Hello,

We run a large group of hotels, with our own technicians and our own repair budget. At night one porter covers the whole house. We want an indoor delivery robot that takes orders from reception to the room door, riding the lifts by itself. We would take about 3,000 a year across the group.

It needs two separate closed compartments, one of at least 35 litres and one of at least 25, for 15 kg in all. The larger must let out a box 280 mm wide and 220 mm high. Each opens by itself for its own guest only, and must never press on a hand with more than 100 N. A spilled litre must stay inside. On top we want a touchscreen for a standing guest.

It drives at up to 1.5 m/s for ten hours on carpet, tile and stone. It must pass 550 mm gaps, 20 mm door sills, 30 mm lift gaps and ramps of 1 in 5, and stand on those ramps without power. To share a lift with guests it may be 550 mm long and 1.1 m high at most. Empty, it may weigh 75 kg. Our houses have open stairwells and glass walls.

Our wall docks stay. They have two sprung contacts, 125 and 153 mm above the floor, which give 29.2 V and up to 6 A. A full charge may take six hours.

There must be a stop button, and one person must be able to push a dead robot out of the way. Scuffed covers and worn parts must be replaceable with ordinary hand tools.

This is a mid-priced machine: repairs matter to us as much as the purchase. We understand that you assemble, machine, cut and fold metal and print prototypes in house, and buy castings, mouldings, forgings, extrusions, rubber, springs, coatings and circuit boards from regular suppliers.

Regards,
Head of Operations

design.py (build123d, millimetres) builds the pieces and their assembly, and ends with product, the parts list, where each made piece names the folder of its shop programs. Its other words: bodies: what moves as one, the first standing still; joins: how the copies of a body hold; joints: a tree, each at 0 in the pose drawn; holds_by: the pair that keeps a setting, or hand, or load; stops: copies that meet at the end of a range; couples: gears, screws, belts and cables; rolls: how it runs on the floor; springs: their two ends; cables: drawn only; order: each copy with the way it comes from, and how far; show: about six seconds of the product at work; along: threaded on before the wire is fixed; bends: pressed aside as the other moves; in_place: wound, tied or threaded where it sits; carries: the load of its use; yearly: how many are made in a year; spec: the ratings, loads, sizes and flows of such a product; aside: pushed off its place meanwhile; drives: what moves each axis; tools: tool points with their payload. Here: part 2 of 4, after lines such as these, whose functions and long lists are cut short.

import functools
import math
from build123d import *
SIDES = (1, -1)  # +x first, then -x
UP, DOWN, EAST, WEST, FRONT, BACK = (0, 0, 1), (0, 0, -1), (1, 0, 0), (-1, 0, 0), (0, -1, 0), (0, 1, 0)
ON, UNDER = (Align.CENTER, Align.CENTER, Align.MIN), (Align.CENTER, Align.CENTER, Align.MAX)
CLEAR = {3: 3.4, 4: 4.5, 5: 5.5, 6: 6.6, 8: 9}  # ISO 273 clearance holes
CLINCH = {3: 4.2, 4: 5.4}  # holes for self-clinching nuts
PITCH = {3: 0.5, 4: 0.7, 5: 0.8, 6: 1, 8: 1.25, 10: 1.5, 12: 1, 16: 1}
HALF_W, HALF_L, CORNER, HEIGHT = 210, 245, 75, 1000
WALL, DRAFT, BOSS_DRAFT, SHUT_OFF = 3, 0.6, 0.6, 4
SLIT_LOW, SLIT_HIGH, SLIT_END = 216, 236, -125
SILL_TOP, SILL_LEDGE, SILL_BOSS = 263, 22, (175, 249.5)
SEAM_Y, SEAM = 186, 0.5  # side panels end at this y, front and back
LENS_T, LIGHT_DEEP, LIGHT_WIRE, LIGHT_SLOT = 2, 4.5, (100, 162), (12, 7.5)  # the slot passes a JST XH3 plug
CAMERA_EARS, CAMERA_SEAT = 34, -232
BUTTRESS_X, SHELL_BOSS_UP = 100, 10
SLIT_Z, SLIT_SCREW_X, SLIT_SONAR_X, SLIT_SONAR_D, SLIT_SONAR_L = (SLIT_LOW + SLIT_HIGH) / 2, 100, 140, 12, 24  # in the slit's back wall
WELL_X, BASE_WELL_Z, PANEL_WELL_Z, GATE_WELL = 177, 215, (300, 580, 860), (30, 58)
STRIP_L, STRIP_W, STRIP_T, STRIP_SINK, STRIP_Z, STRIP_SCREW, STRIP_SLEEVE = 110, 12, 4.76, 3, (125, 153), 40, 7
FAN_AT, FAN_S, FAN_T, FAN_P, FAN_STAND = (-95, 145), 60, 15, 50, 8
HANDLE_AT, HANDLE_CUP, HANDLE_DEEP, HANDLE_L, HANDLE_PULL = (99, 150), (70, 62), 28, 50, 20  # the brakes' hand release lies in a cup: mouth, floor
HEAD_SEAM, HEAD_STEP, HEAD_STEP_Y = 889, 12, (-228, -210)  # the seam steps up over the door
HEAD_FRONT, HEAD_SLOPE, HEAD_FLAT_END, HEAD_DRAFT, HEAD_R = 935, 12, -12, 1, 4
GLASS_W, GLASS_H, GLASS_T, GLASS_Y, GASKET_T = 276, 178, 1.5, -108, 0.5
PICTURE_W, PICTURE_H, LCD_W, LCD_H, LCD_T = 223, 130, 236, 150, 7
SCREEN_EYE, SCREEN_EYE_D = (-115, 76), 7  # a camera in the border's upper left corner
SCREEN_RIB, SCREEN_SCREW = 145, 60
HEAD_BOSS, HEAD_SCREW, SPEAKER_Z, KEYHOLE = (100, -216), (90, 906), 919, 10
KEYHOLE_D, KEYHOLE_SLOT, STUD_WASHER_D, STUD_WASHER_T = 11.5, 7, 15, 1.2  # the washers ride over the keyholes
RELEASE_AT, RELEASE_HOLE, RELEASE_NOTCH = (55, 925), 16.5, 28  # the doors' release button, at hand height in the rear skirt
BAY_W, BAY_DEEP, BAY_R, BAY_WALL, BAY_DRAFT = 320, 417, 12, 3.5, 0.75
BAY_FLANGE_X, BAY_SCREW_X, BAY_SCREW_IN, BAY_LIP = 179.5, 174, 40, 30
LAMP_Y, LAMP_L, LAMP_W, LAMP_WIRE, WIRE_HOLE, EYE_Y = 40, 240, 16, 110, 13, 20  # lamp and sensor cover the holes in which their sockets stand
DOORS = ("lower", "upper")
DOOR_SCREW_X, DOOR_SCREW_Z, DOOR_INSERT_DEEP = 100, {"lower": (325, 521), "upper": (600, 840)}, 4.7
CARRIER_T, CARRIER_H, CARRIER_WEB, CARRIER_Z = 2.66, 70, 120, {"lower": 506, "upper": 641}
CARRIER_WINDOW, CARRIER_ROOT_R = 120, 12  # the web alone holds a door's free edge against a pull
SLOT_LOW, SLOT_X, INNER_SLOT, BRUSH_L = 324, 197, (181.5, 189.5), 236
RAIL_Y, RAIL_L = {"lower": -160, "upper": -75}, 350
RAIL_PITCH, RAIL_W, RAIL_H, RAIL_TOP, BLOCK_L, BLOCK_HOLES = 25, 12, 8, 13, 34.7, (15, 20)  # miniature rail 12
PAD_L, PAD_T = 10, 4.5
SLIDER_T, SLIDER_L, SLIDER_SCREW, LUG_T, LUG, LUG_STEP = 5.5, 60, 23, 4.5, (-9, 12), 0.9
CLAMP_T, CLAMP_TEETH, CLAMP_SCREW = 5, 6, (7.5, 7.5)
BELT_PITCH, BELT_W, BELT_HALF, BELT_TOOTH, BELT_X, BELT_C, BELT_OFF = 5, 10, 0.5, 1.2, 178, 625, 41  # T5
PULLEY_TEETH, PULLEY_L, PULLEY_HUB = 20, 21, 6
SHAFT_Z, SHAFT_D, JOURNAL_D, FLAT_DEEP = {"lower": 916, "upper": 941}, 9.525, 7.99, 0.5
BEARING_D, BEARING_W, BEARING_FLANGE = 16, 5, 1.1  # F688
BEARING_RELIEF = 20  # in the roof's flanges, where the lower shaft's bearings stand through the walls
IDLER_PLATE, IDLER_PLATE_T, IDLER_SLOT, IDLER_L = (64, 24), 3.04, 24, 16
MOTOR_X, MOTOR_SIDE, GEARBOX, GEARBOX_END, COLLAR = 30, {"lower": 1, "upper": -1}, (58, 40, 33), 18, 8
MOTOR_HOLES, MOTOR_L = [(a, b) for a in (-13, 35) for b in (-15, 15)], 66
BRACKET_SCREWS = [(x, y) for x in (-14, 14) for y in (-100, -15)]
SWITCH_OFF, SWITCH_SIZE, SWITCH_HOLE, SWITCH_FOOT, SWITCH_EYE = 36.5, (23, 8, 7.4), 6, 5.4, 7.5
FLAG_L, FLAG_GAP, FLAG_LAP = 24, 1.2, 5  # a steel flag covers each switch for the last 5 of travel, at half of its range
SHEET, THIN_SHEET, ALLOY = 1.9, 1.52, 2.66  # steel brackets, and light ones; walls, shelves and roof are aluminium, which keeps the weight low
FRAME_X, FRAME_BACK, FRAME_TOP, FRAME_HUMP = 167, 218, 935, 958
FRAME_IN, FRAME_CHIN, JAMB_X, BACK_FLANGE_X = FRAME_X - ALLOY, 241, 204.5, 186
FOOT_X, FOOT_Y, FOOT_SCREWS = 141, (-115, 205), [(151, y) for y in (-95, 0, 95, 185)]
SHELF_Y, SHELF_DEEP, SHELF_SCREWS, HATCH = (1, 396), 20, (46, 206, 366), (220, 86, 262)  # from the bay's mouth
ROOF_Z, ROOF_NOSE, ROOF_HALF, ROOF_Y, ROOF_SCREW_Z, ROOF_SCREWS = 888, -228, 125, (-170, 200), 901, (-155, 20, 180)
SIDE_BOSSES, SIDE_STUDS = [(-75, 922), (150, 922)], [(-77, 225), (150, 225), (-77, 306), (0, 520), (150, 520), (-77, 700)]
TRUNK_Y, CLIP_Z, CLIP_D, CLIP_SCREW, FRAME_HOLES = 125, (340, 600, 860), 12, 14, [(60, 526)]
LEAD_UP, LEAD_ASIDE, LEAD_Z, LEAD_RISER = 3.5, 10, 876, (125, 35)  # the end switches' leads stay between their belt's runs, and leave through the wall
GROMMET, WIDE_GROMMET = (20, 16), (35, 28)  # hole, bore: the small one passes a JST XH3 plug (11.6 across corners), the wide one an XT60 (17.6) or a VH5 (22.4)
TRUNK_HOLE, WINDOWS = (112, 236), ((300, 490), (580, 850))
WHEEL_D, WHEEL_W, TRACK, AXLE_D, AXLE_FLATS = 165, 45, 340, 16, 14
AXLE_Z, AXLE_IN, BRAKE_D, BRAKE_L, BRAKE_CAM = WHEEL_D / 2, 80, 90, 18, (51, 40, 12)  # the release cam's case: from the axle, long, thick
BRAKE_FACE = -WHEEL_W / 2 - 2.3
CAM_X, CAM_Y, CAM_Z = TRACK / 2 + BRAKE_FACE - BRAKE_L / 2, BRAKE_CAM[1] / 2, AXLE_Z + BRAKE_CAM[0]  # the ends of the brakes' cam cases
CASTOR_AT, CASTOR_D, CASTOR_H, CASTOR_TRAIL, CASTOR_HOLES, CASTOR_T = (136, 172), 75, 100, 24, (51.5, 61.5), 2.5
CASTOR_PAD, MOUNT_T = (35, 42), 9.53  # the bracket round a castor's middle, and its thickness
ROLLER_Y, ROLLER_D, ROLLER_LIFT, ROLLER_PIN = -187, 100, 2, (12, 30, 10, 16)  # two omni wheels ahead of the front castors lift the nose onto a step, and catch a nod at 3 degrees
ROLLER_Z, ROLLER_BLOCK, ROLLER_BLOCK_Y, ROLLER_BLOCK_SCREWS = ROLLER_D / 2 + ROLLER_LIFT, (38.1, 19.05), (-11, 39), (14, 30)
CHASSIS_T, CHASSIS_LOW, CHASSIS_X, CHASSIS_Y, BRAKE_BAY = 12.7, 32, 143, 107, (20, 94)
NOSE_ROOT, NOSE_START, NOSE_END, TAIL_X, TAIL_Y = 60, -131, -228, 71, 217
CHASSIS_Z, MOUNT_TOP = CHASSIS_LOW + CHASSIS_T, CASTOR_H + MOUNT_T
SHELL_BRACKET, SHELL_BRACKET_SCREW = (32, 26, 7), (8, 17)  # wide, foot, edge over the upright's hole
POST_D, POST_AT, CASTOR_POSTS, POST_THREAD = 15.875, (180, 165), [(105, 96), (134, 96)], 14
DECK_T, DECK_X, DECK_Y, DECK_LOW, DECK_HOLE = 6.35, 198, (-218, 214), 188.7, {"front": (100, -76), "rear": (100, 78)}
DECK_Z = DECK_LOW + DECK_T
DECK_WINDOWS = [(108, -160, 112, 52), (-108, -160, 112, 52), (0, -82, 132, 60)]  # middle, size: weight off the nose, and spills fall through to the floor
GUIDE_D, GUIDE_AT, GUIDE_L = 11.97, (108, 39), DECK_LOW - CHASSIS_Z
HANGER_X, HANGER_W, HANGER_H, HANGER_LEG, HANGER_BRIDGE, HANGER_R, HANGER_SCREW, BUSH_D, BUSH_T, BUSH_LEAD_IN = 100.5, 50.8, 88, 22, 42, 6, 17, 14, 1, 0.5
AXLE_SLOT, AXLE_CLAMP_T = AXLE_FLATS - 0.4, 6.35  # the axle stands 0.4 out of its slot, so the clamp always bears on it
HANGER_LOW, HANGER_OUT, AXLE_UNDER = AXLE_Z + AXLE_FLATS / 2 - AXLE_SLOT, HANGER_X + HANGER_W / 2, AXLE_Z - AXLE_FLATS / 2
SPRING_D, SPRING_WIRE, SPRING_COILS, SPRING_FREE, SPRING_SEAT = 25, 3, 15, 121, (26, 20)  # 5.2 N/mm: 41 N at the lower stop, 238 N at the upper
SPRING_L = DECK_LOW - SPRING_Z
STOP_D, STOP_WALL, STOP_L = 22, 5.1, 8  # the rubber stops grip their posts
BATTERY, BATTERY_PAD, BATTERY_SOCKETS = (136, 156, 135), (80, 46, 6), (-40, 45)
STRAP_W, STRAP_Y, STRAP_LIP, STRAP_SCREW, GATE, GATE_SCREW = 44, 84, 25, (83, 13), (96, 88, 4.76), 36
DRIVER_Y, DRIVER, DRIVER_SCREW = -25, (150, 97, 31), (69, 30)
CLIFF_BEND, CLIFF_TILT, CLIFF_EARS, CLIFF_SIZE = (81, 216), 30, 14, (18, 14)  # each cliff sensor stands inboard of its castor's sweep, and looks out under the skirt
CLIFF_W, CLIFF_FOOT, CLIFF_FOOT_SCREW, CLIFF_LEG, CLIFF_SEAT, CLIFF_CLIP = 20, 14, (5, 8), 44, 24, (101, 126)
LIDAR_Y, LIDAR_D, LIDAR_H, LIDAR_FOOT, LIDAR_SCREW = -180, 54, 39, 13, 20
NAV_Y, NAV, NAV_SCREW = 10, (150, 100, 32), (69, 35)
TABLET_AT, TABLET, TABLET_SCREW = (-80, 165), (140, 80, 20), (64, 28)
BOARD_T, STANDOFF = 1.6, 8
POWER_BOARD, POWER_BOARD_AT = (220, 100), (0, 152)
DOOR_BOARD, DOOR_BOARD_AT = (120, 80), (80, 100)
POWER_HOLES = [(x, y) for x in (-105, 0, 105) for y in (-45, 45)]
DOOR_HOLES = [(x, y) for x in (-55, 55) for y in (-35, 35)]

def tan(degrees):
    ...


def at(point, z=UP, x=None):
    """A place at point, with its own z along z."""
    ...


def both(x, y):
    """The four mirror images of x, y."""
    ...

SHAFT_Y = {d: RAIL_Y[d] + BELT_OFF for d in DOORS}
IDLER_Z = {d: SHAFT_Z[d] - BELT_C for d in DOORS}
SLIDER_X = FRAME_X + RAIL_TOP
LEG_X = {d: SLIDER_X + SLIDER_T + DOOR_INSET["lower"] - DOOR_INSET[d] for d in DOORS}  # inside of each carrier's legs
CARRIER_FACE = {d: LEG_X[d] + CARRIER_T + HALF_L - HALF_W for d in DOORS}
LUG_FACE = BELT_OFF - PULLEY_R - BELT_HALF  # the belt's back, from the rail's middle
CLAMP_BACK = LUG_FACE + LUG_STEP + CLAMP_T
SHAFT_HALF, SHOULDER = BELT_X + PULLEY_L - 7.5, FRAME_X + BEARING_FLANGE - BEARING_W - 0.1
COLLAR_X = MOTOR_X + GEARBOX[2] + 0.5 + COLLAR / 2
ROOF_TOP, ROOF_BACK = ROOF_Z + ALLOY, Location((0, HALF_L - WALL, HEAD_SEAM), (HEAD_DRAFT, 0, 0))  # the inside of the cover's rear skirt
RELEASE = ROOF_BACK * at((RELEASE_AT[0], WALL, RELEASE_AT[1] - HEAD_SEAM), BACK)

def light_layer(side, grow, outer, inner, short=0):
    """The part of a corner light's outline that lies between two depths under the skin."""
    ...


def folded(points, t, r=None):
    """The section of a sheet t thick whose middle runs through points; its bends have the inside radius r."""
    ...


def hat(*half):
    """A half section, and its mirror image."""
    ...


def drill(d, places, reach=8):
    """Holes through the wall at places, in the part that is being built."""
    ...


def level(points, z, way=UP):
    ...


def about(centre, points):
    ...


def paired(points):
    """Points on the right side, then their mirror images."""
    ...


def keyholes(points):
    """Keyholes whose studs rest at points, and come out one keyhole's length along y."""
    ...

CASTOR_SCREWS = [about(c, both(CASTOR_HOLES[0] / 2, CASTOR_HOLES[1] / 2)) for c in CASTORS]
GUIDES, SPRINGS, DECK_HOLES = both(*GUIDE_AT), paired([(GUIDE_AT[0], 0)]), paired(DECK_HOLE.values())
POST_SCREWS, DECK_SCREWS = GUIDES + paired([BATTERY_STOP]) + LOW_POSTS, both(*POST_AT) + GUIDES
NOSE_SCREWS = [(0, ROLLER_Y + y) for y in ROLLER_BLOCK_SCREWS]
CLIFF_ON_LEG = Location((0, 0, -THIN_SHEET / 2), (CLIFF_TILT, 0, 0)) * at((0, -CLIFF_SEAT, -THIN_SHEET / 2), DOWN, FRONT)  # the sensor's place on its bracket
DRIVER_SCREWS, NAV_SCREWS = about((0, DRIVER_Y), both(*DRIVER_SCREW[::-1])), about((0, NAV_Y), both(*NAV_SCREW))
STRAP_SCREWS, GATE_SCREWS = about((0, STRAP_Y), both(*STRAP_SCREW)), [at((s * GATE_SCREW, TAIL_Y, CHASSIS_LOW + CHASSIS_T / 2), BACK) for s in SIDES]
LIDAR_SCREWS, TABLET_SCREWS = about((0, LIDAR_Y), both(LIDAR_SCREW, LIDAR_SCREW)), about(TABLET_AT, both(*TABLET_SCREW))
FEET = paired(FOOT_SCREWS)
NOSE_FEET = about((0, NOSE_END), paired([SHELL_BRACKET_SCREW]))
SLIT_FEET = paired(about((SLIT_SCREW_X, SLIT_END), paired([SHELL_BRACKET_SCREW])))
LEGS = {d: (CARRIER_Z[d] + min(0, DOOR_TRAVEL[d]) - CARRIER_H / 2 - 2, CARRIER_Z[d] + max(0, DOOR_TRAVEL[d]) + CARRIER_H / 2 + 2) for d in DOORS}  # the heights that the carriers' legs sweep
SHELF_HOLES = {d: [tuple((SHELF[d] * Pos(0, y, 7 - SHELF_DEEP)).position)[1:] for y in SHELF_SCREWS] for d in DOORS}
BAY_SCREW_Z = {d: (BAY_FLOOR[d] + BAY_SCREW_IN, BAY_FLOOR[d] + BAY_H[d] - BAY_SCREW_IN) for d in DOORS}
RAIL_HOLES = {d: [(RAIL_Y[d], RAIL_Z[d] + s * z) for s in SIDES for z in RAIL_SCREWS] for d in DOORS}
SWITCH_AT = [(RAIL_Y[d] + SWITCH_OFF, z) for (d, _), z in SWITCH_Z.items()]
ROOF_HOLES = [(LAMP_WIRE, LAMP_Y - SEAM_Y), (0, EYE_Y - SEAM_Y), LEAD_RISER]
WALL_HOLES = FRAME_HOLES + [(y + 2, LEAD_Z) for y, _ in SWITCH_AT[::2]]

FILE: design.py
def chassis_plate():
    """A cross: its nose runs out between the rollers, its tail under the battery between the rear castors."""
    nose_x = SHELL_BRACKET[0] / 2
    with BuildPart() as chassis:
        with BuildSketch(Plane.XY.offset(CHASSIS_LOW)) as plan:
            Polygon(*hat((nose_x, NOSE_END), (nose_x, NOSE_START), (NOSE_ROOT, -CHASSIS_Y), (CHASSIS_X, -CHASSIS_Y), (CHASSIS_X, CHASSIS_Y), (TAIL_X, CHASSIS_Y), (TAIL_X, TAIL_Y)), align=None)
            with Locations(*paired([(CHASSIS_X, 0)])):
                Rectangle(2 * BRAKE_BAY[0], BRAKE_BAY[1], mode=Mode.SUBTRACT)
            fillet(plan.vertices(), 5)
        extrude(amount=CHASSIS_T)
        drill(CLEAR[6], level(POST_SCREWS + NOSE_SCREWS, CHASSIS_Z), CHASSIS_T)
        drill(13, level(both(HANGER_X, HANGER_SCREW), CHASSIS_Z), CHASSIS_T)  # a key reaches the axle clamps through these
        drill(5, level(STRAP_SCREWS, CHASSIS_Z), CHASSIS_T)
        drill(4, level(DRIVER_SCREWS, CHASSIS_Z), CHASSIS_T)
        drill(CLEAR[5], level(NOSE_FEET, CHASSIS_Z), CHASSIS_T)
    return chassis.part


def make_chassis():
    with BuildPart() as chassis:
        add(chassis_plate())
        with Locations(*GATE_SCREWS):
            add(tapped(5, POST_THREAD), mode=Mode.SUBTRACT)
    return chassis.part


def make_castor_bracket():
    """It carries a castor and a cliff sensor, between two posts from the chassis and one to the deck; two of the four lie turned over."""
    ((inner, y), (outer, _)), (px, py), (cx, cy), edge = CASTOR_POSTS, POST_AT, CLIFF_BEND, 10
    (side, end), tab, toe = about(CASTOR_AT, [CASTOR_PAD])[0], cx - CLIFF_W / 2, cy + CLIFF_FOOT
    with BuildPart() as bracket:
        with BuildSketch() as plan:
            Polygon((inner - edge, y - edge), (outer + edge, y - edge), (px + 14, py - 15), (px + 14, py + 15), (side, end), (inner + edge, end), (inner - edge, toe), (tab, toe), (tab, cy - 4),
                    (inner - edge, cy - 20), align=None)
            fillet(plan.vertices(), 5)
        extrude(amount=MOUNT_T / 2, both=True)
        drill(CLEAR[6], [*CASTOR_POSTS, POST_AT])
        drill(8, CASTOR_SCREWS[0])
        drill(3, about(CLIFF_BEND, paired([CLIFF_FOOT_SCREW])))
    return bracket.part


def make_cliff_bracket():
    """Its foot lies under a castor bracket; its leg slopes down toward the robot's middle."""
    m, tilt = THIN_SHEET / 2, math.radians(CLIFF_TILT)
    section = folded([(CLIFF_FOOT, -m), (0, -m), (-CLIFF_LEG * math.cos(tilt), -m - CLIFF_LEG * math.sin(tilt))], THIN_SHEET)
    with BuildPart() as bracket:
        with BuildSketch(Plane.YZ):
            add(section)
        extrude(amount=CLIFF_W / 2, both=True)
        drill(CLEAR[3], paired([CLIFF_FOOT_SCREW]))
        drill(3, [CLIFF_ON_LEG * Pos(s * CLIFF_EARS, 0) for s in SIDES])
    return bracket.part


def make_deck():
    with BuildPart() as deck:
        with BuildSketch():
            with Locations((0, sum(DECK_Y) / 2)):
                RectangleRounded(2 * DECK_X, DECK_Y[1] - DECK_Y[0], 60)
        extrude(amount=DECK_T)
        with BuildSketch():
            for x, y, wide, deep in DECK_WINDOWS:
                with Locations((x, y)):
                    RectangleRounded(wide, deep, 15)
        extrude(amount=DECK_T, mode=Mode.SUBTRACT)
        drill(CLEAR[6], DECK_SCREWS + SPRINGS)
        drill(5, FEET)
        drill(4, [*NAV_SCREWS, *SLIT_FEET, (CAM_X - CLIP_SCREW, CAM_Y)])
        drill(3, about(POWER_BOARD_AT, POWER_HOLES))
        drill(CLEAR[3], LIDAR_SCREWS)
        drill(WIDE_GROMMET[0], DECK_HOLES)
    return deck.part


def make_axle_clamp():
    with BuildPart() as clamp:
        with BuildSketch():
            RectangleRounded(40, 2 * HANGER_SCREW + 18, 4)
        extrude(amount=AXLE_CLAMP_T)
        drill(CLEAR[6], [(0, s * HANGER_SCREW) for s in SIDES])
    return clamp.part


def make_battery_gate():
    """With the rear shell and this off, the battery slides out at the back."""
    wide, high, t = GATE
    with BuildPart() as gate:
        with BuildSketch():
            RectangleRounded(wide, high, 5, align=(Align.CENTER, Align.MIN))
        extrude(amount=t)
        drill(CLEAR[5], paired([(GATE_SCREW, CHASSIS_T / 2)]))
        drill(4, paired([(GATE_WELL[0], GATE_WELL[1] - CHASSIS_LOW)]))
    return gate.part


def make_battery_strap():
    """The battery slides in between two of these, under their lips."""
    m = SHEET / 2
    side, top = BATTERY[0] / 2 + 0.5 + m, BATTERY[2] + 0.5 + m
    section = folded([(side - STRAP_LIP, top), (side, top), (side, m), (STRAP_SCREW[0] + 8, m)], SHEET)
    with BuildPart() as strap:
        with BuildSketch(Plane.XZ):
            add(section)
        extrude(amount=STRAP_W / 2, both=True)
        drill(CLEAR[5], both(*STRAP_SCREW)[:2])
    return strap.part


def angle_bracket(up, upright_hole, foot_hole):
    (w, foot, edge), m = SHELL_BRACKET, SHEET / 2
    section = folded([(m, up + edge), (m, m), (foot, m)], SHEET)
    with BuildPart() as bracket:
        with BuildSketch(Plane.YZ):
            add(section)
        extrude(amount=w / 2, both=True)
        drill(foot_hole, paired([SHELL_BRACKET_SCREW]))
        drill(upright_hole, [at((0, 0, up), BACK)])
    return bracket.part


def make_shell_bracket():
    """It is screwed to the front shell on the bench, slides onto the chassis's nose with it, and is drawn down from below."""
    return angle_bracket(SHELL_BOSS_UP, CLEAR[4], 4)


def make_slit_bracket():
    """It stands on the deck behind the slit's back wall; a driver reaches its screw through the slit."""
    return angle_bracket(SLIT_Z - DECK_Z, CLINCH[4], CLEAR[4])


def side_frame(wired):
    """The tower's right wall: a jamb for the doors in front, a flange for the covers behind, a foot below."""
    m, low, eaves = ALLOY / 2, DECK_Z + 7, ROOF_Z - 6
    x, front, back, hump = FRAME_X - m, 3 * ALLOY - SEAM_Y, FRAME_BACK - 3 * ALLOY, SHAFT_Y["upper"]
    plan = folded([(JAMB_X, m - SEAM_Y), (x, m - SEAM_Y), (x, FRAME_BACK - m), (BACK_FLANGE_X, FRAME_BACK - m)], ALLOY)
    foot = folded([(x, low), (x, DECK_Z + m), (FOOT_X, DECK_Z + m)], ALLOY)
    wall = lambda points: [at((FRAME_X, y, z), EAST) for y, z in points]
    with BuildPart() as frame:
        with BuildSketch(Plane.XY.offset(low)):
            add(plan)
        extrude(amount=FRAME_HUMP - low, dir=UP)
        with BuildSketch(Plane.YZ) as outline:
            Polygon((SLIT_END + 3, low), (FRAME_BACK + 1, low), (FRAME_BACK + 1, eaves), (back, eaves), (back, FRAME_TOP), (hump + 40, FRAME_TOP), (hump + 17, FRAME_HUMP), (hump - 17, FRAME_HUMP),
                    (hump - 40, FRAME_TOP), (front, FRAME_TOP), (front, eaves), (-SEAM_Y - 1, eaves), (-SEAM_Y - 1, FRAME_CHIN), (SLIT_END + 3, FRAME_CHIN), align=None)
            fillet(outline.vertices().filter_by(lambda v: v.Y > eaves + 1), 6)
            for z0, z1 in WINDOWS:
                with Locations((55, (z0 + z1) / 2)):
                    RectangleRounded(90, z1 - z0, 20, mode=Mode.SUBTRACT)
        extrude(amount=HALF_W, dir=EAST, mode=Mode.INTERSECT)
        with BuildSketch(Plane.XZ.offset(-FOOT_Y[0])):
            add(foot)
        extrude(amount=FOOT_Y[1] - FOOT_Y[0], dir=BACK)
        with BuildSketch(Plane.XZ.offset(SEAM_Y)):  # slots for the carriers' legs, and room for the sill
            for (x0, x1), (z0, z1) in ((INNER_SLOT, LEGS["lower"]), ((SLOT_X, HALF_W), LEGS["upper"]), ((INNER_SLOT[0], HALF_W), (low, SILL_TOP + 1))):
                with Locations(((x0 + x1) / 2, (z0 + z1) / 2)):
                    RectangleRounded(x1 - x0, z1 - z0, 1.5)
        extrude(amount=-ALLOY, mode=Mode.SUBTRACT)
        with BuildSketch(Plane.YZ.offset(FRAME_X)):  # the idlers' screws move in these
            with Locations(*[(SHAFT_Y[d], IDLER_Z[d]) for d in DOORS]):
                SlotCenterToCenter(10, 7, rotation=90)
            add(keyholes(SIDE_STUDS))  # and the side panel hangs, and can grow, in these
        extrude(amount=-ALLOY, mode=Mode.SUBTRACT)
        drill(CLEAR[5], level(FOOT_SCREWS, DECK_Z), 3)
        drill(CLEAR[4] + 0.5, wall(SIDE_BOSSES), 3)
        drill(CLEAR[4], wall(SHELF_HOLES["lower"] + SHELF_HOLES["upper"] + [(y, ROOF_SCREW_Z) for y in ROOF_SCREWS]), 3)
        drill(CLEAR[4], [at((SILL_BOSS[0], -SEAM_Y, SILL_BOSS[1]), BACK)], 3)
        drill(CLINCH[4], [at((BAY_SCREW_X, -SEAM_Y, z), BACK) for d in DOORS for z in BAY_SCREW_Z[d]] + [at((WELL_X, FRAME_BACK, z), BACK) for z in (BASE_WELL_Z, *PANEL_WELL_Z)], 3)
        # The liners leave no room for nuts behind idler plates, rails and switches: these threads are cut in the wall, and strip at 2.4 kN or more.
        drill(4, wall([(SHAFT_Y[d] + s * IDLER_SLOT, IDLER_Z[d]) for d in DOORS for s in SIDES]), 3)
        drill(3, wall(RAIL_HOLES["lower"] + RAIL_HOLES["upper"]), 3)
        drill(BEARING_D + 0.01, wall([(SHAFT_Y[d], SHAFT_Z[d]) for d in DOORS]), 3)  # reamed, a sliding fit
        if wired:
            drill(3, wall(about((0, SWITCH_HOLE), SWITCH_AT)), 3)
            drill(CLINCH[4], wall([(TRUNK_Y + CLIP_SCREW, z) for z in CLIP_Z]), 3)
            drill(GROMMET[0], wall(WALL_HOLES), 3)
            drill(WIDE_GROMMET[0], wall([TRUNK_HOLE]), 3)
    return frame.part


def make_right_frame():
    return side_frame(True)


def make_left_frame():
    with BuildPart() as frame:
        add(mirror(side_frame(False), Plane.YZ, mode=Mode.PRIVATE))
    return frame.part


def make_shelf():
    m = ALLOY / 2
    section = folded(hat((FRAME_IN - m, -m), (FRAME_IN - m, -SHELF_DEEP)), ALLOY)
    with BuildPart() as shelf:
        with BuildSketch(Plane.XZ.offset(-SHELF_Y[0])):
            add(section)
        extrude(amount=SHELF_Y[1] - SHELF_Y[0], dir=BACK)
        drill(CLINCH[4], [at((s * FRAME_IN, y, 7 - SHELF_DEEP), EAST) for s in SIDES for y in SHELF_SCREWS])
        with BuildSketch():  # with the lower liner out, a hand reaches the computer through this
            with Locations((0, sum(HATCH[1:]) / 2)):
                RectangleRounded(HATCH[0], HATCH[2] - HATCH[1], 20)
        extrude(amount=-ALLOY, mode=Mode.SUBTRACT)
    return shelf.part


def make_roof():
    m, top = ALLOY / 2, SPEAKER_Z + 22
    back = lambda z: (HALF_L - WALL - m - (z - HEAD_SEAM) * tan(HEAD_DRAFT), z)
    across_it = folded(hat((FRAME_IN - m, ROOF_Z + m), (FRAME_IN - m, ROOF_SCREW_Z + 7)), ALLOY)
    along_it = folded([(ROOF_NOSE, ROOF_Z + m), back(ROOF_Z + m), back(top)], ALLOY)
    with BuildPart() as roof:
        with BuildSketch(Plane.YZ):
            add(along_it)
        extrude(amount=ROOF_HALF, both=True)
        fillet(roof.edges().filter_by(Axis.Z).group_by(Axis.Y)[0], 12)
        with BuildSketch(Plane.XZ.offset(-ROOF_Y[0])):
            add(across_it)
        extrude(amount=ROOF_Y[1] - ROOF_Y[0], dir=BACK)
        drill(CLINCH[4], [at((s * FRAME_IN, y, ROOF_SCREW_Z), EAST) for s in SIDES for y in ROOF_SCREWS] + level(BRACKET_SCREWS + TABLET_SCREWS, ROOF_Z))
        drill(CLINCH[4], [ROOF_BACK * at((s * HEAD_SCREW[0], 0, HEAD_SCREW[1] - HEAD_SEAM), BACK) for s in SIDES])
        drill(CLINCH[3], level(about(DOOR_BOARD_AT, DOOR_HOLES), ROOF_Z))
        with BuildSketch(Plane.XY.offset(ROOF_Z)):  # keyholes: with its two rear screws out, the top cover slides back and lifts off
            add(keyholes(paired([HEAD_BOSS])))
        extrude(amount=ALLOY, mode=Mode.SUBTRACT)
        drill(GROMMET[0], level(ROOF_HOLES, ROOF_Z))
        drill(BEARING_RELIEF, [at((s * FRAME_IN, SHAFT_Y["lower"], SHAFT_Z["lower"]), EAST) for s in SIDES])
        with BuildSketch(Plane(RELEASE)):  # the release button lifts out of this notch with the cover
            with Locations((0, -RELEASE_NOTCH / 2)):
                RectangleRounded(RELEASE_NOTCH, 2 * RELEASE_NOTCH, 6)
        extrude(amount=-2 * (WALL + ALLOY), mode=Mode.SUBTRACT)
        drill(28, [ROOF_BACK * at((0, 0, SPEAKER_Z - HEAD_SEAM), BACK)])
    return roof.part


def motor_place(which):
    side = MOTOR_SIDE[which]
    return at((side * MOTOR_X, SHAFT_Y[which], SHAFT_Z[which]), (side, 0, 0))


def make_motor_bracket():
    m, (y0, y1) = SHEET / 2, (SHAFT_Y["lower"] - GEARBOX_END - 2, SHAFT_Y["upper"] + GEARBOX[0] - GEARBOX_END + 2)
    with BuildPart() as bracket:
        with Locations((0, (y0 + y1) / 2, ROOF_TOP)):
            Box(2 * (MOTOR_X - 2 * SHEET), y1 - y0, SHEET, align=ON)
        for d in DOORS:
            x = MOTOR_SIDE[d] * (MOTOR_X - m)
            ear = folded([(0, ROOF_TOP + m), (x, ROOF_TOP + m), (x, SHAFT_Z[d] + GEARBOX[1] / 2 + 2)], SHEET)
            with BuildSketch(Plane.XZ.offset(GEARBOX_END + 2 - SHAFT_Y[d])):
                add(ear)
            extrude(amount=GEARBOX[0] + 4, dir=BACK)
            drill(CLEAR[5], [motor_place(d) * Pos(p) for p in MOTOR_HOLES])  # wide for M4: the gearbox finds its place on the shaft before it is screwed on
            drill(16, [motor_place(d)])
        drill(CLEAR[4] + 0.5, level(BRACKET_SCREWS, ROOF_TOP))
    return bracket.part


def make_idler_plate():
    with BuildPart() as plate:
        with BuildSketch():
            RectangleRounded(*IDLER_PLATE, 4)
            Circle(5 / 2, mode=Mode.SUBTRACT)
            with GridLocations(2 * IDLER_SLOT, 1, 2, 1):  # the belt is tensioned in these
                SlotCenterToCenter(10, CLEAR[4], rotation=90, mode=Mode.SUBTRACT)
        extrude(amount=IDLER_PLATE_T)
    return plate.part


def door_carrier(which):
    """A hoop behind the door, whose legs reach back through the slots to the sliders."""
    m, z, (low, high) = CARRIER_T / 2, CARRIER_Z[which], DOOR_SCREW_Z[which]
    x, y, top = LEG_X[which] + m, m - CARRIER_FACE[which], max(high + 15, z + CARRIER_H / 2)
    section = folded(hat((x, y), (x, RAIL_Y[which] + 12)), CARRIER_T, LEG_X[which] + CORNER - HALF_W)
    with BuildPart() as carrier:
        with BuildSketch(Plane.XY.offset(low - 15)):
            add(section)
        extrude(amount=top - low + 15, dir=UP)
        with BuildSketch(Plane.XZ) as outline:
            with Locations((0, (low - 15 + top) / 2)):
                RectangleRounded(2 * CARRIER_WEB, top - low + 15, 8)
            with Locations((0, z)):
                Rectangle(2 * HALF_W, CARRIER_H)
            z0, z1 = (low + 15, z - CARRIER_H / 2) if which == "lower" else (z + CARRIER_H / 2, high - 15)
            root = z1 if which == "lower" else z0
            fillet([outline.vertices().sort_by_distance((s * CARRIER_WEB, root))[0] for s in SIDES], CARRIER_ROOT_R)
            with Locations((0, (z0 + z1) / 2)):
                RectangleRounded(CARRIER_WINDOW, z1 - z0, 15, mode=Mode.SUBTRACT)
        extrude(amount=HALF_L, mode=Mode.INTERSECT)
        drill(4, [at((s * DOOR_SCREW_X, y, h), BACK) for s in SIDES for h in (low, high)])  # wide for M3: the moulding can grow in these
        with BuildSketch(Plane.YZ):  # the hung door is set to its seams in these, from the sides
            with Locations(*[(RAIL_Y[which], z + t * SLIDER_SCREW) for t in SIDES]):
                SlotCenterToCenter(BELT_PITCH, CLEAR[4] + 0.5, rotation=90)
        extrude(amount=HALF_W, both=True, mode=Mode.SUBTRACT)
    return carrier.part


def make_lower_door_carrier():
    return door_carrier("lower")


def make_upper_door_carrier():
    return door_carrier("upper")


def make_screen_bar():
    """It keeps the screen in, should the tape let go."""
    with BuildPart() as bar:
        with BuildSketch():
            RectangleRounded(2 * SCREEN_RIB + 10, 30, 4)
        extrude(amount=THIN_SHEET)
        drill(CLEAR[3], [(s * SCREEN_SCREW, 0) for s in SIDES])
    return bar.part


def make_switch_flag():
    """It lies on a belt clamp's back, and has its slider's axes."""
    m = THIN_SHEET / 2
    x, y = FRAME_X + SWITCH_SIZE[2] + FLAG_GAP - SLIDER_X + m, CLAMP_BACK + m
    section = folded([(LUG[1], y), (x, y), (x, SWITCH_OFF + SWITCH_SIZE[1] / 2 + 1)], THIN_SHEET)
    with BuildPart() as flag:
        with BuildSketch():
            add(section)
        extrude(amount=FLAG_L / 2, both=True)
        drill(CLEAR[3], [at((CLAMP_SCREW[0], y, s * CLAMP_SCREW[1]), BACK) for s in SIDES])
    return flag.part


def make_charging_strip():
    with BuildPart() as strip:
        with BuildSketch():
            SlotOverall(STRIP_L, STRIP_W)
        extrude(amount=STRIP_T)
        drill(4, [(s * STRIP_SCREW, 0) for s in SIDES])
    return strip.part


def make_battery_pad():
    with BuildPart() as pad:
        with BuildSketch():
            RectangleRounded(*BATTERY_PAD[:2], 4)
        extrude(amount=BATTERY_PAD[2])
    return pad.part


# ---------------------------------------------------------------- turned, milled and sawn pieces, all of them

def tapped(d, deep):
    """A blind thread from z = 0 down, with its pilot hole and the drill's point."""
    r, pilot = (d - PITCH[d]) / 2, deep + 3 * PITCH[d]
    with BuildPart() as hole:
        with BuildSketch(Plane.XZ):
            Polygon((0, 0), (0, -pilot - r * tan(31)), (r, -pilot), (r, -deep), (d / 2, -deep), (d / 2, 0), align=None)
        revolve()
    return hole.part


def post(d, length):
    with BuildPart() as bar:
        Cylinder(d / 2, length, align=ON)
        chamfer(bar.edges().filter_by(GeomType.CIRCLE), 0.5)
        with Locations(at((0, 0, length)), at((0, 0, 0), DOWN)):
            add(tapped(6, POST_THREAD), mode=Mode.SUBTRACT)
    return bar.part


def make_deck_post():
    return post(POST_D, DECK_LOW - MOUNT_TOP)


def make_castor_post():
    return post(POST_D, CASTOR_H - CHASSIS_Z)


def make_guide_post():
    return post(GUIDE_D, GUIDE_L)


def make_roller_block():
    """Its origin lies on the chassis, under the rollers' axis."""
    (wide, high), (front, back) = ROLLER_BLOCK, ROLLER_BLOCK_Y
    with BuildPart() as block:
        with Locations((0, (front + back) / 2)):
            Box(wide, back - front, high, align=ON)
        drill(ROLLER_PIN[2], [at((0, 0, ROLLER_Z - CHASSIS_Z), EAST)], wide)
        drill(6, [(0, y) for y in ROLLER_BLOCK_SCREWS], high)
    return block.part


HANGER_BORES = [(GUIDE_AT[0] - HANGER_X, s * GUIDE_AT[1]) for s in SIDES]


def hanger_section():
    """The wheel carrier's extruded U, in y and z."""
    inner, outer = GUIDE_AT[1] - HANGER_LEG / 2, GUIDE_AT[1] + HANGER_LEG / 2
    with BuildSketch() as section:
        Polygon(*hat((outer, 0), (outer, -HANGER_H), (inner, -HANGER_H), (inner, -HANGER_BRIDGE)), align=None)
        fillet(section.vertices().group_by(Axis.Y)[1], HANGER_R)
    return section.sketch


def make_wheel_carrier():
    """A bush at each end of both legs, and the spring between them. Its origin is the middle of the axle's slot, in the face that looks down in the robot; x runs outward."""
    section = hanger_section()
    with BuildPart() as carrier:
        with BuildSketch(Plane.YZ):
            add(section)
        extrude(amount=HANGER_W / 2, both=True)
        drill(BUSH_D, HANGER_BORES, HANGER_H)
        chamfer(carrier.edges().filter_by(GeomType.CIRCLE).filter_by(lambda e: e.is_closed), BUSH_LEAD_IN)
        Box(HANGER_W, AXLE_D + 0.1, AXLE_SLOT, align=UNDER, mode=Mode.SUBTRACT)
        drill(SPRING_SEAT[0], [(HANGER_BORES[0][0], 0, -HANGER_BRIDGE)], SPRING_SEAT[1])
        with Locations(*[(0, s * HANGER_SCREW) for s in SIDES]):
            add(tapped(6, POST_THREAD), mode=Mode.SUBTRACT)
    return carrier.part


def tube(d, bore, length):
    with BuildPart() as body:
        Cylinder(d / 2, length, align=ON)
        Cylinder(bore / 2, length, align=ON, mode=Mode.SUBTRACT)
    return body.part


def make_wheel_spring():
    return tube(SPRING_D, SPRING_D - 2 * SPRING_WIRE, SPRING_L)


def make_bump_stop():
    return tube(STOP_D, STOP_D - 2 * STOP_WALL, STOP_L)


FLATS = [(COLLAR_X, SHAFT_D)] + [(s * (SHAFT_HALF - PULLEY_HUB / 2), JOURNAL_D) for s in SIDES]  # for the set screws: place, diameter
SHAFT_LEAD_IN, FLAT_L, SPACER_D, SPACER_BORE, SPACER_L = 0.3, 6.35, 10.5, 8.1, SHAFT_HALF - PULLEY_L - FRAME_X - BEARING_FLANGE


def make_cross_shaft():
    with BuildPart() as shaft:
        Cylinder(SHAFT_D / 2, 2 * SHOULDER, rotation=(0, 90, 0))
        Cylinder(JOURNAL_D / 2, 2 * SHAFT_HALF, rotation=(0, 90, 0))
        chamfer(shaft.edges().filter_by(GeomType.CIRCLE).filter_by(lambda e: abs(e.center().X) > SHOULDER + 1 or e.radius > JOURNAL_D / 2 + 0.1), SHAFT_LEAD_IN)
        for x, d in FLATS:
            with Locations((x, 0, d / 2 - FLAT_DEEP)):
                Box(FLAT_L, SHAFT_D, 2, align=ON, mode=Mode.SUBTRACT)
    return shaft.part


def make_shaft_spacer():
    return tube(SPACER_D, SPACER_BORE, SPACER_L)


def slider_section(which):
    """x runs outward from the carriage's top, y backward from the rail's middle."""
    edge, heel, rib, lug = -13.5, BELT_X + BELT_W / 2 + 0.5 - SLIDER_X, LEG_X[which] - SLIDER_X, LUG_FACE - LUG_T
    ridge = [(SLIDER_T, -5), (rib, -5), (rib, 5), (SLIDER_T, 5)] if rib > SLIDER_T else []
    return [(0, edge), (SLIDER_T, edge), *ridge, (SLIDER_T, lug), (LUG[1], lug), (LUG[1], LUG_FACE + LUG_STEP), (heel, LUG_FACE + LUG_STEP), (heel, LUG_FACE), (LUG[0], LUG_FACE), (LUG[0], lug), (0, lug)]


BLOCK_SCREWS = both(BLOCK_HOLES[1] / 2, BLOCK_HOLES[0] / 2)
SINK_D, SUNK = 6.72, 0.3  # the head of ISO 10642 M3, and how far it lies under the face


def slider(which):
    with BuildPart() as body:
        with BuildSketch():
            Polygon(*slider_section(which), align=None)
        extrude(amount=SLIDER_L / 2, both=True)
        with Locations(*[at((SLIDER_T, y, z), EAST) for y, z in BLOCK_SCREWS]):
            CounterSinkHole(CLEAR[3] / 2, SINK_D / 2 + SUNK, SLIDER_T, 90)
        drill(4, [at((0, 0, s * SLIDER_SCREW), EAST) for s in SIDES], 25)
        drill(3, [at((CLAMP_SCREW[0], LUG_FACE, s * CLAMP_SCREW[1]), BACK) for s in SIDES], LUG_T)
    return body.part


def make_lower_slider():
    return slider("lower")


def make_upper_slider():
    return slider("upper")


def clamp_section():
    """y runs from the teeth's tips to the clamp's back, z along the belt."""
    half, high = CLAMP_TEETH * BELT_PITCH / 2, BELT_TOOTH + 0.2
    teeth = [(y, (k + 0.5) * BELT_PITCH - half + u) for k in range(CLAMP_TEETH) for y, u in ((high, -1.5), (0, -1), (0, 1), (high, 1.5))]
    return [(CLAMP_T, half), (CLAMP_T, -half), (high, -half), *teeth, (high, half)]


def make_belt_clamp():
    with BuildPart() as clamp:
        with BuildSketch(Plane.YZ.offset(LUG[0])):
            Polygon(*clamp_section(), align=None)
        extrude(amount=LUG[1] - LUG[0], dir=EAST)
        drill(CLEAR[3], [at((CLAMP_SCREW[0], 0, s * CLAMP_SCREW[1]), BACK) for s in SIDES])
    return clamp.part


PAD_PEG = (6.4, 4.3)  # 0.4 tight in the rail's last counterbore


def make_rail_pad():
    with BuildPart() as pad:
        with BuildSketch():
            RectangleRounded(PAD_L + 0.3, RAIL_W, 1)
        extrude(amount=PAD_T, taper=1)
        Cylinder(PAD_PEG[0] / 2, PAD_PEG[1], align=UNDER)
    return pad.part


def board(size, holes):
    with BuildPart() as plate:
        Box(*size, BOARD_T, align=ON)
        drill(3.2, holes)
    return plate.part


def make_power_board():
    return board(POWER_BOARD, POWER_HOLES)


def make_door_board():
    return board(DOOR_BOARD, DOOR_HOLES)

# ---------------------------------------------------------------- bought parts

HEADS = {"ISO7380": {3: (5.7, 1.65, 2), 4: (7.6, 2.2, 2.5), 5: (9.5, 2.75, 3), 6: (10.5, 3.3, 4), 8: (14, 4.4, 5)},
         "ISO4762": {3: (5.5, 3, 2.5)}, "TAPPING": {2.9: (5.5, 2.4, 2), 3.5: (6.6, 2.9, 2.5)}}  # head's diameter, height, key


@functools.cache
def make_screw(standard, d, length):
    with BuildPart() as screw:
        if standard in HEADS:
            across_head, top, key = HEADS[standard][d]
            Cylinder(across_head / 2, top, align=ON)
            fillet(screw.edges().sort_by(Axis.Z)[-1], 0.3 if standard == "ISO4762" else 0.7 * top)
        else:  # countersunk and set screws start at their top face
            top, key = 0, max(2, d / 2)
        Cylinder(d / 2, length, align=UNDER)
        if standard == "ISO10642":
            Cone(d / 2, SINK_D / 2, (SINK_D - d) / 2, align=UNDER)
        with BuildSketch(Plane.XY.offset(top)):
            RegularPolygon(key / 2, 6, major_radius=False)
        extrude(amount=-0.6 * key, mode=Mode.SUBTRACT)
    return screw.part


@functools.cache
def make_insert(d, length):
    with BuildPart() as insert:
        Cylinder((d + 1) / 2, length, align=UNDER)
        Cylinder(d / 2, length, align=UNDER, mode=Mode.SUBTRACT)
    return insert.part


def make_standoff():
    with BuildPart() as standoff:
        with BuildSketch():
            RegularPolygon(5.5 / 2, 6, major_radius=False)
        extrude(amount=STANDOFF)
        Cylinder(3 / 2, 6, align=UNDER)
        with Locations((0, 0, STANDOFF)):
            Cylinder(3 / 2, 6, align=UNDER, mode=Mode.SUBTRACT)
    return standoff.part


def turned(*profile):
    """A body of revolution about z, from its outline in r and z."""
    with BuildPart() as body:
        with BuildSketch(Plane.XZ):
            Polygon(*profile, align=None)
        revolve()
    return body.part


def mirrored(*half):
    """An outline in r and z, and its image below z = 0."""
    return list(half) + [(r, -z) for r, z in half[::-1]]


@functools.cache
def make_clinch_nut(d):
    body, high = {3: (6.3, 1.5), 4: (7.9, 2)}[d]
    return turned((d / 2, -0.9), (CLINCH[d] / 2, -0.9), (CLINCH[d] / 2, 0), (body / 2, 0), (body / 2, high), (d / 2, high))


def make_cover_stud():
    neck = ALLOY + 0.3
    return turned((0, -6), (2, -6), (2, 0), (3, 0), (3, neck), (5, neck), (5, neck + 1.5), (0, neck + 1.5))


def make_stud_washer():
    return tube(STUD_WASHER_D, 4.3, STUD_WASHER_T)


def make_roller_screw():
    """ISO 7379; its shoulder seats on z = 0."""
    d, long, thread, deep = ROLLER_PIN
    with BuildPart() as screw:
        add(turned((0, -deep), (thread / 2, -deep), (thread / 2, 0), (d / 2, 0), (d / 2, long), (9, long), (9, long + 8), (0, long + 8)))
        with BuildSketch(Plane.XY.offset(long + 8)):
            RegularPolygon(3, 6, major_radius=False)
        extrude(amount=-4.9, mode=Mode.SUBTRACT)
    return screw.part


def make_strip_sleeve():
    return tube(STRIP_SLEEVE, 4.3, WALL)


def make_strip_washer():
    return tube(9, 4.3, 0.8)


def make_bush():
    """Sold 0.08 over its seat; pressed in, its bore is 12 E10."""
    bore, r = 12.06 / 2, (BUSH_D + 0.08) / 2
    return turned((bore, BUSH_T), (bore, -14), (r - 0.5, -14), (r, -13.2), (r, 0), (10, 0), (10, BUSH_T))


def make_grommet(size, panel):
    hole, bore, rim = size[0] / 2, size[1] / 2, size[0] / 2 + 2
    return turned(*mirrored((bore, panel / 2 + 1.5), (rim - 1, panel / 2 + 1.5), (rim, panel / 2), (hole, panel / 2)))


# The hub motor's z runs outward along its axle, from the middle of the tyre.
HUB_GAP, HUB_STACK, HUB_RIM, HUB_BEARING = 54, 13, 64, (17, 35, 10)  # bearings 6003
HUB_SEAT = HUB_STACK - 2.5


def make_hub_stator():
    end, shoulder, journal = AXLE_IN - TRACK / 2, HANGER_OUT - TRACK / 2, HUB_BEARING[0] / 2
    with BuildPart() as stator:
        add(turned((4, end), (AXLE_D / 2, end), (AXLE_D / 2, shoulder), (journal, shoulder), (journal, -HUB_SEAT), (11, -HUB_SEAT), (11, -2), (32, -2), (32, -HUB_STACK), (HUB_GAP, -HUB_STACK), (HUB_GAP, HUB_STACK),
                   (32, HUB_STACK), (32, 2), (11, 2), (11, HUB_SEAT), (journal, HUB_SEAT), (journal, HUB_SEAT + HUB_BEARING[2]), (0, HUB_SEAT + HUB_BEARING[2]), (0, end + 6), (4, end + 6)))
        with Locations(*[(s * (AXLE_FLATS / 2 + 1), 0, end) for s in SIDES]):
            Box(2, AXLE_D, shoulder - end, align=ON, mode=Mode.SUBTRACT)
        with PolarLocations(HUB_GAP - 6, 27):  # winding slots
            Box(12.5, 2, 2 * HUB_STACK, mode=Mode.SUBTRACT)
    return stator.part


def make_hub_rotor():
    w, seat, lip, room = WHEEL_W / 2, HUB_BEARING[1] / 2, HUB_SEAT + HUB_BEARING[2], HUB_STACK + 4
    return turned((0, w + 1), (0, lip + 0.5), (seat - 2, lip + 0.5), (seat - 2, lip), (seat, lip), (seat, HUB_SEAT), (seat + 4, HUB_SEAT), (seat + 6, room), (HUB_GAP + 0.5, room), (HUB_GAP + 0.5, -room),
                  (seat + 6, -room), (seat + 4, -HUB_SEAT), (seat, -HUB_SEAT), (seat, -lip), (seat - 2, -lip), (seat - 2, -lip - 0.5), (8.8, -lip - 0.5), (8.8, -w - 2), (seat + 4, -w - 2), (seat + 8, 2 - w),
                  (HUB_RIM - 6, 2 - w), (HUB_RIM - 4, -w), (HUB_RIM, -w), (HUB_RIM, w), (HUB_RIM - 4, w), (HUB_RIM - 6, w - 2), (seat + 8, w - 2), (seat + 4, w + 1))


def make_hub_brake():
    """The coil housing, fast on the axle; without current its springs clamp a disc on the rotor's boss. A cable turns the cam on top, which lifts them and opens a switch."""
    bore, r, back, (up, long, thick) = HUB_BEARING[0] / 2, BRAKE_D / 2, BRAKE_FACE - BRAKE_L, BRAKE_CAM
    with BuildPart() as brake:
        add(turned((bore, back), (r - 1, back), (r, back + 1), (r, BRAKE_FACE + 3), (28, BRAKE_FACE + 3), (28, BRAKE_FACE), (bore, BRAKE_FACE)))
        with BuildSketch(Plane.XY.offset(back + BRAKE_L / 2)):
            with Locations((up - thick / 2, 0)):
                RectangleRounded(2 * thick, long, 2)
        extrude(amount=thick / 2, both=True)
    return brake.part


def make_hub_tyre():
    with BuildPart() as tyre:
        with BuildSketch(Plane.XZ) as section:
            with Locations(((HUB_RIM + WHEEL_D / 2) / 2, 0)):
                Rectangle(WHEEL_D / 2 - HUB_RIM, WHEEL_W)
            fillet(section.vertices().group_by(Axis.X)[-1], 9)
            with Locations((WHEEL_D / 2, -7), (WHEEL_D / 2, 7)):
                Rectangle(4, 2.5, mode=Mode.SUBTRACT)
        revolve()
    return tyre.part


def make_hub_inner_ring():
    return tube(24, HUB_BEARING[0], HUB_BEARING[2])


def make_hub_outer_ring():
    return tube(HUB_BEARING[1], 24.2, HUB_BEARING[2])


CASTOR_CROWN, CASTOR_AXLE = -CASTOR_T - 9, (-CASTOR_TRAIL, 0, CASTOR_D / 2 - CASTOR_H)


def make_castor_plate():
    with BuildPart() as plate:
        with BuildSketch():
            RectangleRounded(77, 67, 6)
            with GridLocations(CASTOR_HOLES[1], CASTOR_HOLES[0], 2, 2):
                Circle(8.2 / 2, mode=Mode.SUBTRACT)
        extrude(amount=-CASTOR_T)
        add(turned((0, -CASTOR_T), (0, -16.5), (5, -16.5), (7.5, -14.1), (5, -14.1), (5, -6.9), (23, -6.9), (18, -CASTOR_T)))  # upper race and king pin
    return plate.part


@functools.cache
def make_castor_fork():
    with BuildPart() as fork:
        with BuildSketch(Plane.YZ):
            with Locations((0, CASTOR_CROWN - CASTOR_H)):
                RectangleRounded(32 + 2 * CASTOR_T, 2 * CASTOR_H, 6)
                RectangleRounded(32, 2 * (CASTOR_H - CASTOR_T), 3.5, mode=Mode.SUBTRACT)
        extrude(amount=CASTOR_D, both=True)
        with BuildSketch(Plane.XZ) as outline:
            x, _, z = CASTOR_AXLE
            Polygon((25, CASTOR_CROWN), (-25, CASTOR_CROWN), (x - 13, z - 10), (x + 5, z - 10), (25, CASTOR_CROWN - 9), align=None)
            fillet(outline.vertices().group_by(Axis.Y)[0], 8)
        extrude(amount=CASTOR_D, both=True, mode=Mode.INTERSECT)
        add(turned((0, CASTOR_CROWN), (25, CASTOR_CROWN), (23, -7), (0, -7)))  # lower race
        drill(10.2, [(0, 0, CASTOR_CROWN)])
        with Locations(at(CASTOR_AXLE, BACK)):
            Cylinder(4, 46)
        for side in SIDES:
            with BuildSketch(Plane((x, side * (16 + CASTOR_T), z), EAST, (0, side, 0))):
                RegularPolygon(6.5, 6, major_radius=False)
            extrude(amount=5)
    return fork.part


def make_castor_wheel():
    with BuildPart() as wheel:
        add(turned(*mirrored((4.1, 15.8), (9.1, 15.8), (9.1, 5), (25, 5), (28, 12.5), (CASTOR_D / 2, 12.5))))
        fillet(wheel.edges().filter_by(GeomType.CIRCLE).group_by(SortBy.RADIUS)[-1], 4)
    return wheel.part


@functools.cache
def make_step_roller():
    bore, hub, r, barrels = ROLLER_PIN[0] / 2 + 0.1, ROLLER_PIN[1] / 2 - 0.3, 7, 9
    with BuildPart() as barrel_roller:
        with BuildSketch():
            with BuildLine():
                RadiusArc((r - 1, -9), (r - 1, 9), -(ROLLER_D / 2 - r))
                Polyline((r - 1, 9), (0, 9), (0, -9), (r - 1, -9))
            make_face()
        revolve(axis=Axis.Y)
    with BuildPart() as wheel:
        add(turned(*mirrored((bore, hub), (bore + 5, hub), (bore + 5, 10), (ROLLER_D / 2 - r - 2, 10))))
        for k, side in enumerate(SIDES):
            with Locations((0, 0, side * (r + 0.2))):
                with PolarLocations(ROLLER_D / 2 - r, barrels, k * 180 / barrels):
                    add(barrel_roller.part)
    return wheel.part


def make_battery():
    with BuildPart() as pack:
        Box(*BATTERY, align=ON)
        fillet(pack.edges(), 2)
        with Locations(*[(x, BATTERY[1] / 2, BATTERY[2] - 14) for x in BATTERY_SOCKETS]):  # its sunk XT60 socket, and the gauge's
            Box(16, 8, 9, mode=Mode.SUBTRACT)
        with BuildSketch(Plane.YZ):  # a grip to pull it by
            with Locations((BATTERY[1] / 2, BATTERY[2] - 42)):
                Polygon((0, -8), (0, 8), (-4, 8), (-4, 18), (-18, 18), (-18, -8), align=None)
        extrude(amount=30, both=True, mode=Mode.SUBTRACT)
    return pack.part


def case(size, screw, fins):
    """A finned electronics case with a flange at each end."""
    w, deep, high = size
    with BuildPart() as unit:
        with BuildSketch():
            RectangleRounded(w, deep, 3)
        extrude(amount=2)
        drill(CLEAR[4], both(*screw))
        with BuildSketch():
            RectangleRounded(2 * screw[0] - 12, deep, 3)
        extrude(amount=high)
        with Locations((0, 0, high)):
            with GridLocations(1, 7, 1, fins):
                Box(w, 4, 4, align=UNDER, mode=Mode.SUBTRACT)
    return unit.part


def make_wheel_driver():
    return case(DRIVER, DRIVER_SCREW, 7)


def make_navigation_computer():
    return case(NAV, NAV_SCREW, 12)


def make_screen_computer():
    return case(TABLET, TABLET_SCREW, 9)


def make_lidar_base():
    with BuildPart() as base:
        with BuildSketch():
            RectangleRounded(LIDAR_D + 2, LIDAR_D + 2, 8)
        extrude(amount=LIDAR_FOOT)
        drill(3, both(LIDAR_SCREW, LIDAR_SCREW), 6)
    return base.part


def make_lidar_window():
    with BuildPart() as cap:
        with Locations((0, 0, LIDAR_FOOT)):
            Cone(LIDAR_D / 2, LIDAR_D / 2 - 1, LIDAR_H - LIDAR_FOOT, align=ON)
        fillet(cap.edges().sort_by(Axis.Z)[-1], 2)
    return cap.part


def make_depth_camera():
    """It looks along z; its ears bear on z = 0."""
    with BuildPart() as camera:
        with BuildSketch(Plane.XY.offset(-8)):
            RectangleRounded(58, 17, 4)
        extrude(amount=16)
        with BuildSketch():
            SlotCenterToCenter(2 * CAMERA_EARS, 8)
        extrude(amount=-2)
        drill(3.2, [(s * CAMERA_EARS, 0) for s in SIDES])
        with Locations((0, 0, 8)):
            with GridLocations(16, 1, 3, 1):
                Cylinder(4, 1.5, align=ON)
    return camera.part


def make_cliff_sensor():
    with BuildPart() as sensor:
        with BuildSketch():
            SlotCenterToCenter(2 * CLIFF_EARS, 8)
        extrude(amount=2)
        drill(CLEAR[3], [(s * CLIFF_EARS, 0) for s in SIDES])
        Box(CLIFF_SIZE[0], *CLIFF_SIZE, align=ON)
        drill(6, [(s * 4, 0, CLIFF_SIZE[1]) for s in SIDES], 1)
    return sensor.part


def make_stop_button_body():
    with BuildPart() as body:
        add(barrel([(10, 0), (10, 4), (9, 5), (6.7, 5), (6.7, 0), (0, 0)], 28))
        with Locations((0, 0, -28)):
            with GridLocations(6, 8, 2, 2):  # the two contacts' tabs
                Box(2.8, 0.5, 6, align=UNDER)
    return body.part


def make_stop_button_head():
    with BuildPart() as head:
        with Locations((0, 0, 13)):
            Cylinder(15, 14, align=ON)
        fillet(head.edges().sort_by(Axis.Z)[-1], 7)
        fillet(head.edges().sort_by(Axis.Z)[0], 1.5)
        with Locations((0, 0, 4)):
            Cylinder(6.6, 10, align=ON)
    return head.part


def make_panel_nut(thread=16, flats=19):
    with BuildPart() as nut:
        with BuildSketch():
            RegularPolygon(flats / 2, 6, major_radius=False)
            Circle(thread / 2, mode=Mode.SUBTRACT)
        extrude(amount=3)
    return nut.part


def barrel(face, deep):
    """A fitting for a 16 mm panel hole; face is its outline ahead of the panel."""
    return turned((0, -deep), (7, -deep), (7, -15), (8, -15), (8, 0), *face)


def make_push_button():
    return barrel([(9, 0), (9, 1.2), (8.2, 2), (6.2, 2), (6.2, 1), (6, 1), (6, 2.3), (0, 2.3)], 26)


def make_ultrasonic_sensor():
    return barrel([(10, 0), (10, 1), (9, 2), (7, 2), (7, 1.5), (0, 1.5)], 22)


def make_front_ultrasonic_sensor():
    r = SLIT_SONAR_D / 2
    return turned((0, -SLIT_SONAR_L), (r - 1, -SLIT_SONAR_L), (r - 1, -15), (r, -15), (r, 0), (r + 1.5, 0), (r + 1.5, 2), (r - 1, 2), (r - 1, 1.5), (0, 1.5))


def make_release_housing():
    return barrel([(11, 0), (11, 3), (4.05, 3), (4.05, -HANDLE_PULL - 12), (0, -HANDLE_PULL - 12)], HANDLE_L)


def make_release_handle():
    with BuildPart() as handle:
        with Locations(at((0, 0, HANDLE_DEEP - 5), EAST)):
            Cylinder(5, 44)
        fillet(handle.edges().filter_by(GeomType.CIRCLE), 3)
        add(turned((0, -HANDLE_PULL - 12), (4, -HANDLE_PULL - 12), (4, HANDLE_DEEP - 5), (0, HANDLE_DEEP - 5)))
    return handle.part


def make_service_socket():
    return barrel([(9.5, 0), (9.5, 2), (6.3, 2), (6.3, -8), (0, -8)], 20)


def make_fan_frame():
    with BuildPart() as frame:
        with BuildSketch():
            RectangleRounded(FAN_S, FAN_S, 4)
            Circle(FAN_S / 2 - 1.5, mode=Mode.SUBTRACT)
            with GridLocations(FAN_P, FAN_P, 2, 2):
                Circle(4.3 / 2, mode=Mode.SUBTRACT)
        extrude(amount=FAN_T)
        Cylinder(14.5, 2.4, align=ON)
        with PolarLocations(21.5, 3):
            Box(16, 3.8, 2.4, align=ON)
    return frame.part


def make_fan_rotor():
    with BuildPart() as rotor:
        with Locations((0, 0, 2.5)):
            Cylinder(14.5, FAN_T - 3, align=ON)
        with Locations((0, 0, FAN_T / 2 + 1)):
            with PolarLocations(20, 7):
                Box(14, 14, 1, rotation=(40, 0, 0))
    return rotor.part


def make_ring_terminal():
    with BuildPart() as terminal:
        with BuildSketch():
            Circle(8.5 / 2)
            with Locations((5, 0)):
                Rectangle(10, 3.4)
            Circle(4.3 / 2, mode=Mode.SUBTRACT)
        extrude(amount=0.8)
        with Locations(at((7.8, 0, 2.45), EAST)):
            Cylinder(2.4, 10.5, align=ON)
    return terminal.part


def make_right_light_strip():
    return light_layer(1, -3, LIGHT_DEEP - 1.2, LIGHT_DEEP)


def make_left_light_strip():
    with BuildPart() as strip:
        add(mirror(make_right_light_strip(), Plane.YZ, mode=Mode.PRIVATE))
    return strip.part


def ph_socket(pins):
    """A JST PH header, which stands in the liner's wall."""
    with BuildPart() as socket:
        Box(2 * pins + 2, 4.5, BAY_WALL, align=ON)
        Box(2 * pins + 1, 3.5, BAY_WALL, align=ON, mode=Mode.SUBTRACT)
    return socket.part


def make_bay_lamp():
    with BuildPart() as lamp:
        Box(LAMP_L, LAMP_W, 4, align=UNDER)
        fillet(lamp.edges().filter_by(Axis.X).group_by(Axis.Z)[0], 3)
        with Locations((LAMP_WIRE, 0)):
            add(ph_socket(2))
    return lamp.part


def make_bay_sensor():
    with BuildPart() as sensor:
        Box(24, LAMP_W, 4, align=UNDER)
        drill(3, [(s * 3, 0, -4) for s in SIDES], 0.5)
        add(ph_socket(4))
    return sensor.part


def make_screen_glass():
    with BuildPart() as glass:
        with BuildSketch():
            RectangleRounded(GLASS_W, GLASS_H, 4)
            Rectangle(PICTURE_W, PICTURE_H, mode=Mode.SUBTRACT)
            with Locations(SCREEN_EYE):
                Circle(SCREEN_EYE_D / 2, mode=Mode.SUBTRACT)
        extrude(amount=-GLASS_T)
    return glass.part


def make_screen_camera():
    r = SCREEN_EYE_D / 2
    return turned((0, -GLASS_T), (r, -GLASS_T), (r, 0), (r - 1, 0), (r - 2, -0.5), (0, -0.5))


def make_screen_panel():
    with BuildPart() as panel:
        Box(PICTURE_W, PICTURE_H, GLASS_T, align=UNDER)
        with Locations((0, 0, -GLASS_T)):
            Box(LCD_W, LCD_H, LCD_T, align=UNDER)
        drill(3, [(s * SCREEN_SCREW, 0, -GLASS_T - LCD_T) for s in SIDES], 5.5)
    return panel.part


def make_speaker():
    return turned((0, 1.5), (15, 0.5), (15, 0), (18, 0), (18, 2), (10, 3.5), (10, 5.5), (0, 5.5))


def make_antenna():
    with BuildPart() as antenna:
        Box(70, 18, 0.8, align=UNDER)
    return antenna.part


def make_cable_clip():
    r = CLIP_D / 2
    with BuildPart() as clip:
        with BuildSketch(Plane.XZ):
            with Locations((0, r + 1)):
                Circle(r + 1)
            Rectangle(CLIP_SCREW + 5, 2, align=Align.MIN)
            with Locations((0, r + 1)):
                Circle(r, mode=Mode.SUBTRACT)
        extrude(amount=5, both=True)
        drill(CLEAR[4], [(CLIP_SCREW, 0)])
    return clip.part


def make_lead_clip():
    with BuildPart() as clip:
        Box(10, 10, 1, align=ON)
        Box(6, 6, 5.6, align=ON)
        drill(3, [at((0, 0, LEAD_UP), EAST)])
    return clip.part


def make_slot_brush():
    with BuildPart() as brush:
        with BuildSketch():
            Polygon((-5, 0), (0, 0), (0, 0.6), (8.5, 0.6), (8.5, 1.5), (-5, 1.5), align=None)
        extrude(amount=BRUSH_L / 2, both=True)
    return brush.part


def rail_bar(length, play):
    w, n = RAIL_W / 2 + play, RAIL_W / 2 - 1 + play
    with BuildPart() as bar:
        with BuildSketch(Plane.YZ):
            Polygon(*hat((w, RAIL_H + play), (w, 6.4), (n, 5.4), (n, 4.6), (w, 3.6), (w, 0)), align=None)
        extrude(amount=length / 2, both=True)
    return bar.part


@functools.cache
def make_rail():
    with BuildPart() as rail:
        add(rail_bar(RAIL_L, 0))
        with Locations((0, 0, RAIL_H)):
            with GridLocations(RAIL_PITCH, 1, RAIL_L // RAIL_PITCH, 1):
                CounterBoreHole(3.5 / 2, 6 / 2, 4.5)
    return rail.part


def make_rail_carriage():
    with BuildPart() as carriage:
        with Locations((0, 0, 3)):
            Box(21.7, 27, RAIL_TOP - 3, align=ON)
            Box(BLOCK_L, 26, RAIL_TOP - 3.5, align=ON)
        add(rail_bar(BLOCK_L, 0.05), mode=Mode.SUBTRACT)
        drill(3, level(both(BLOCK_HOLES[0] / 2, BLOCK_HOLES[1] / 2), RAIL_TOP), 3.5)
    return carriage.part
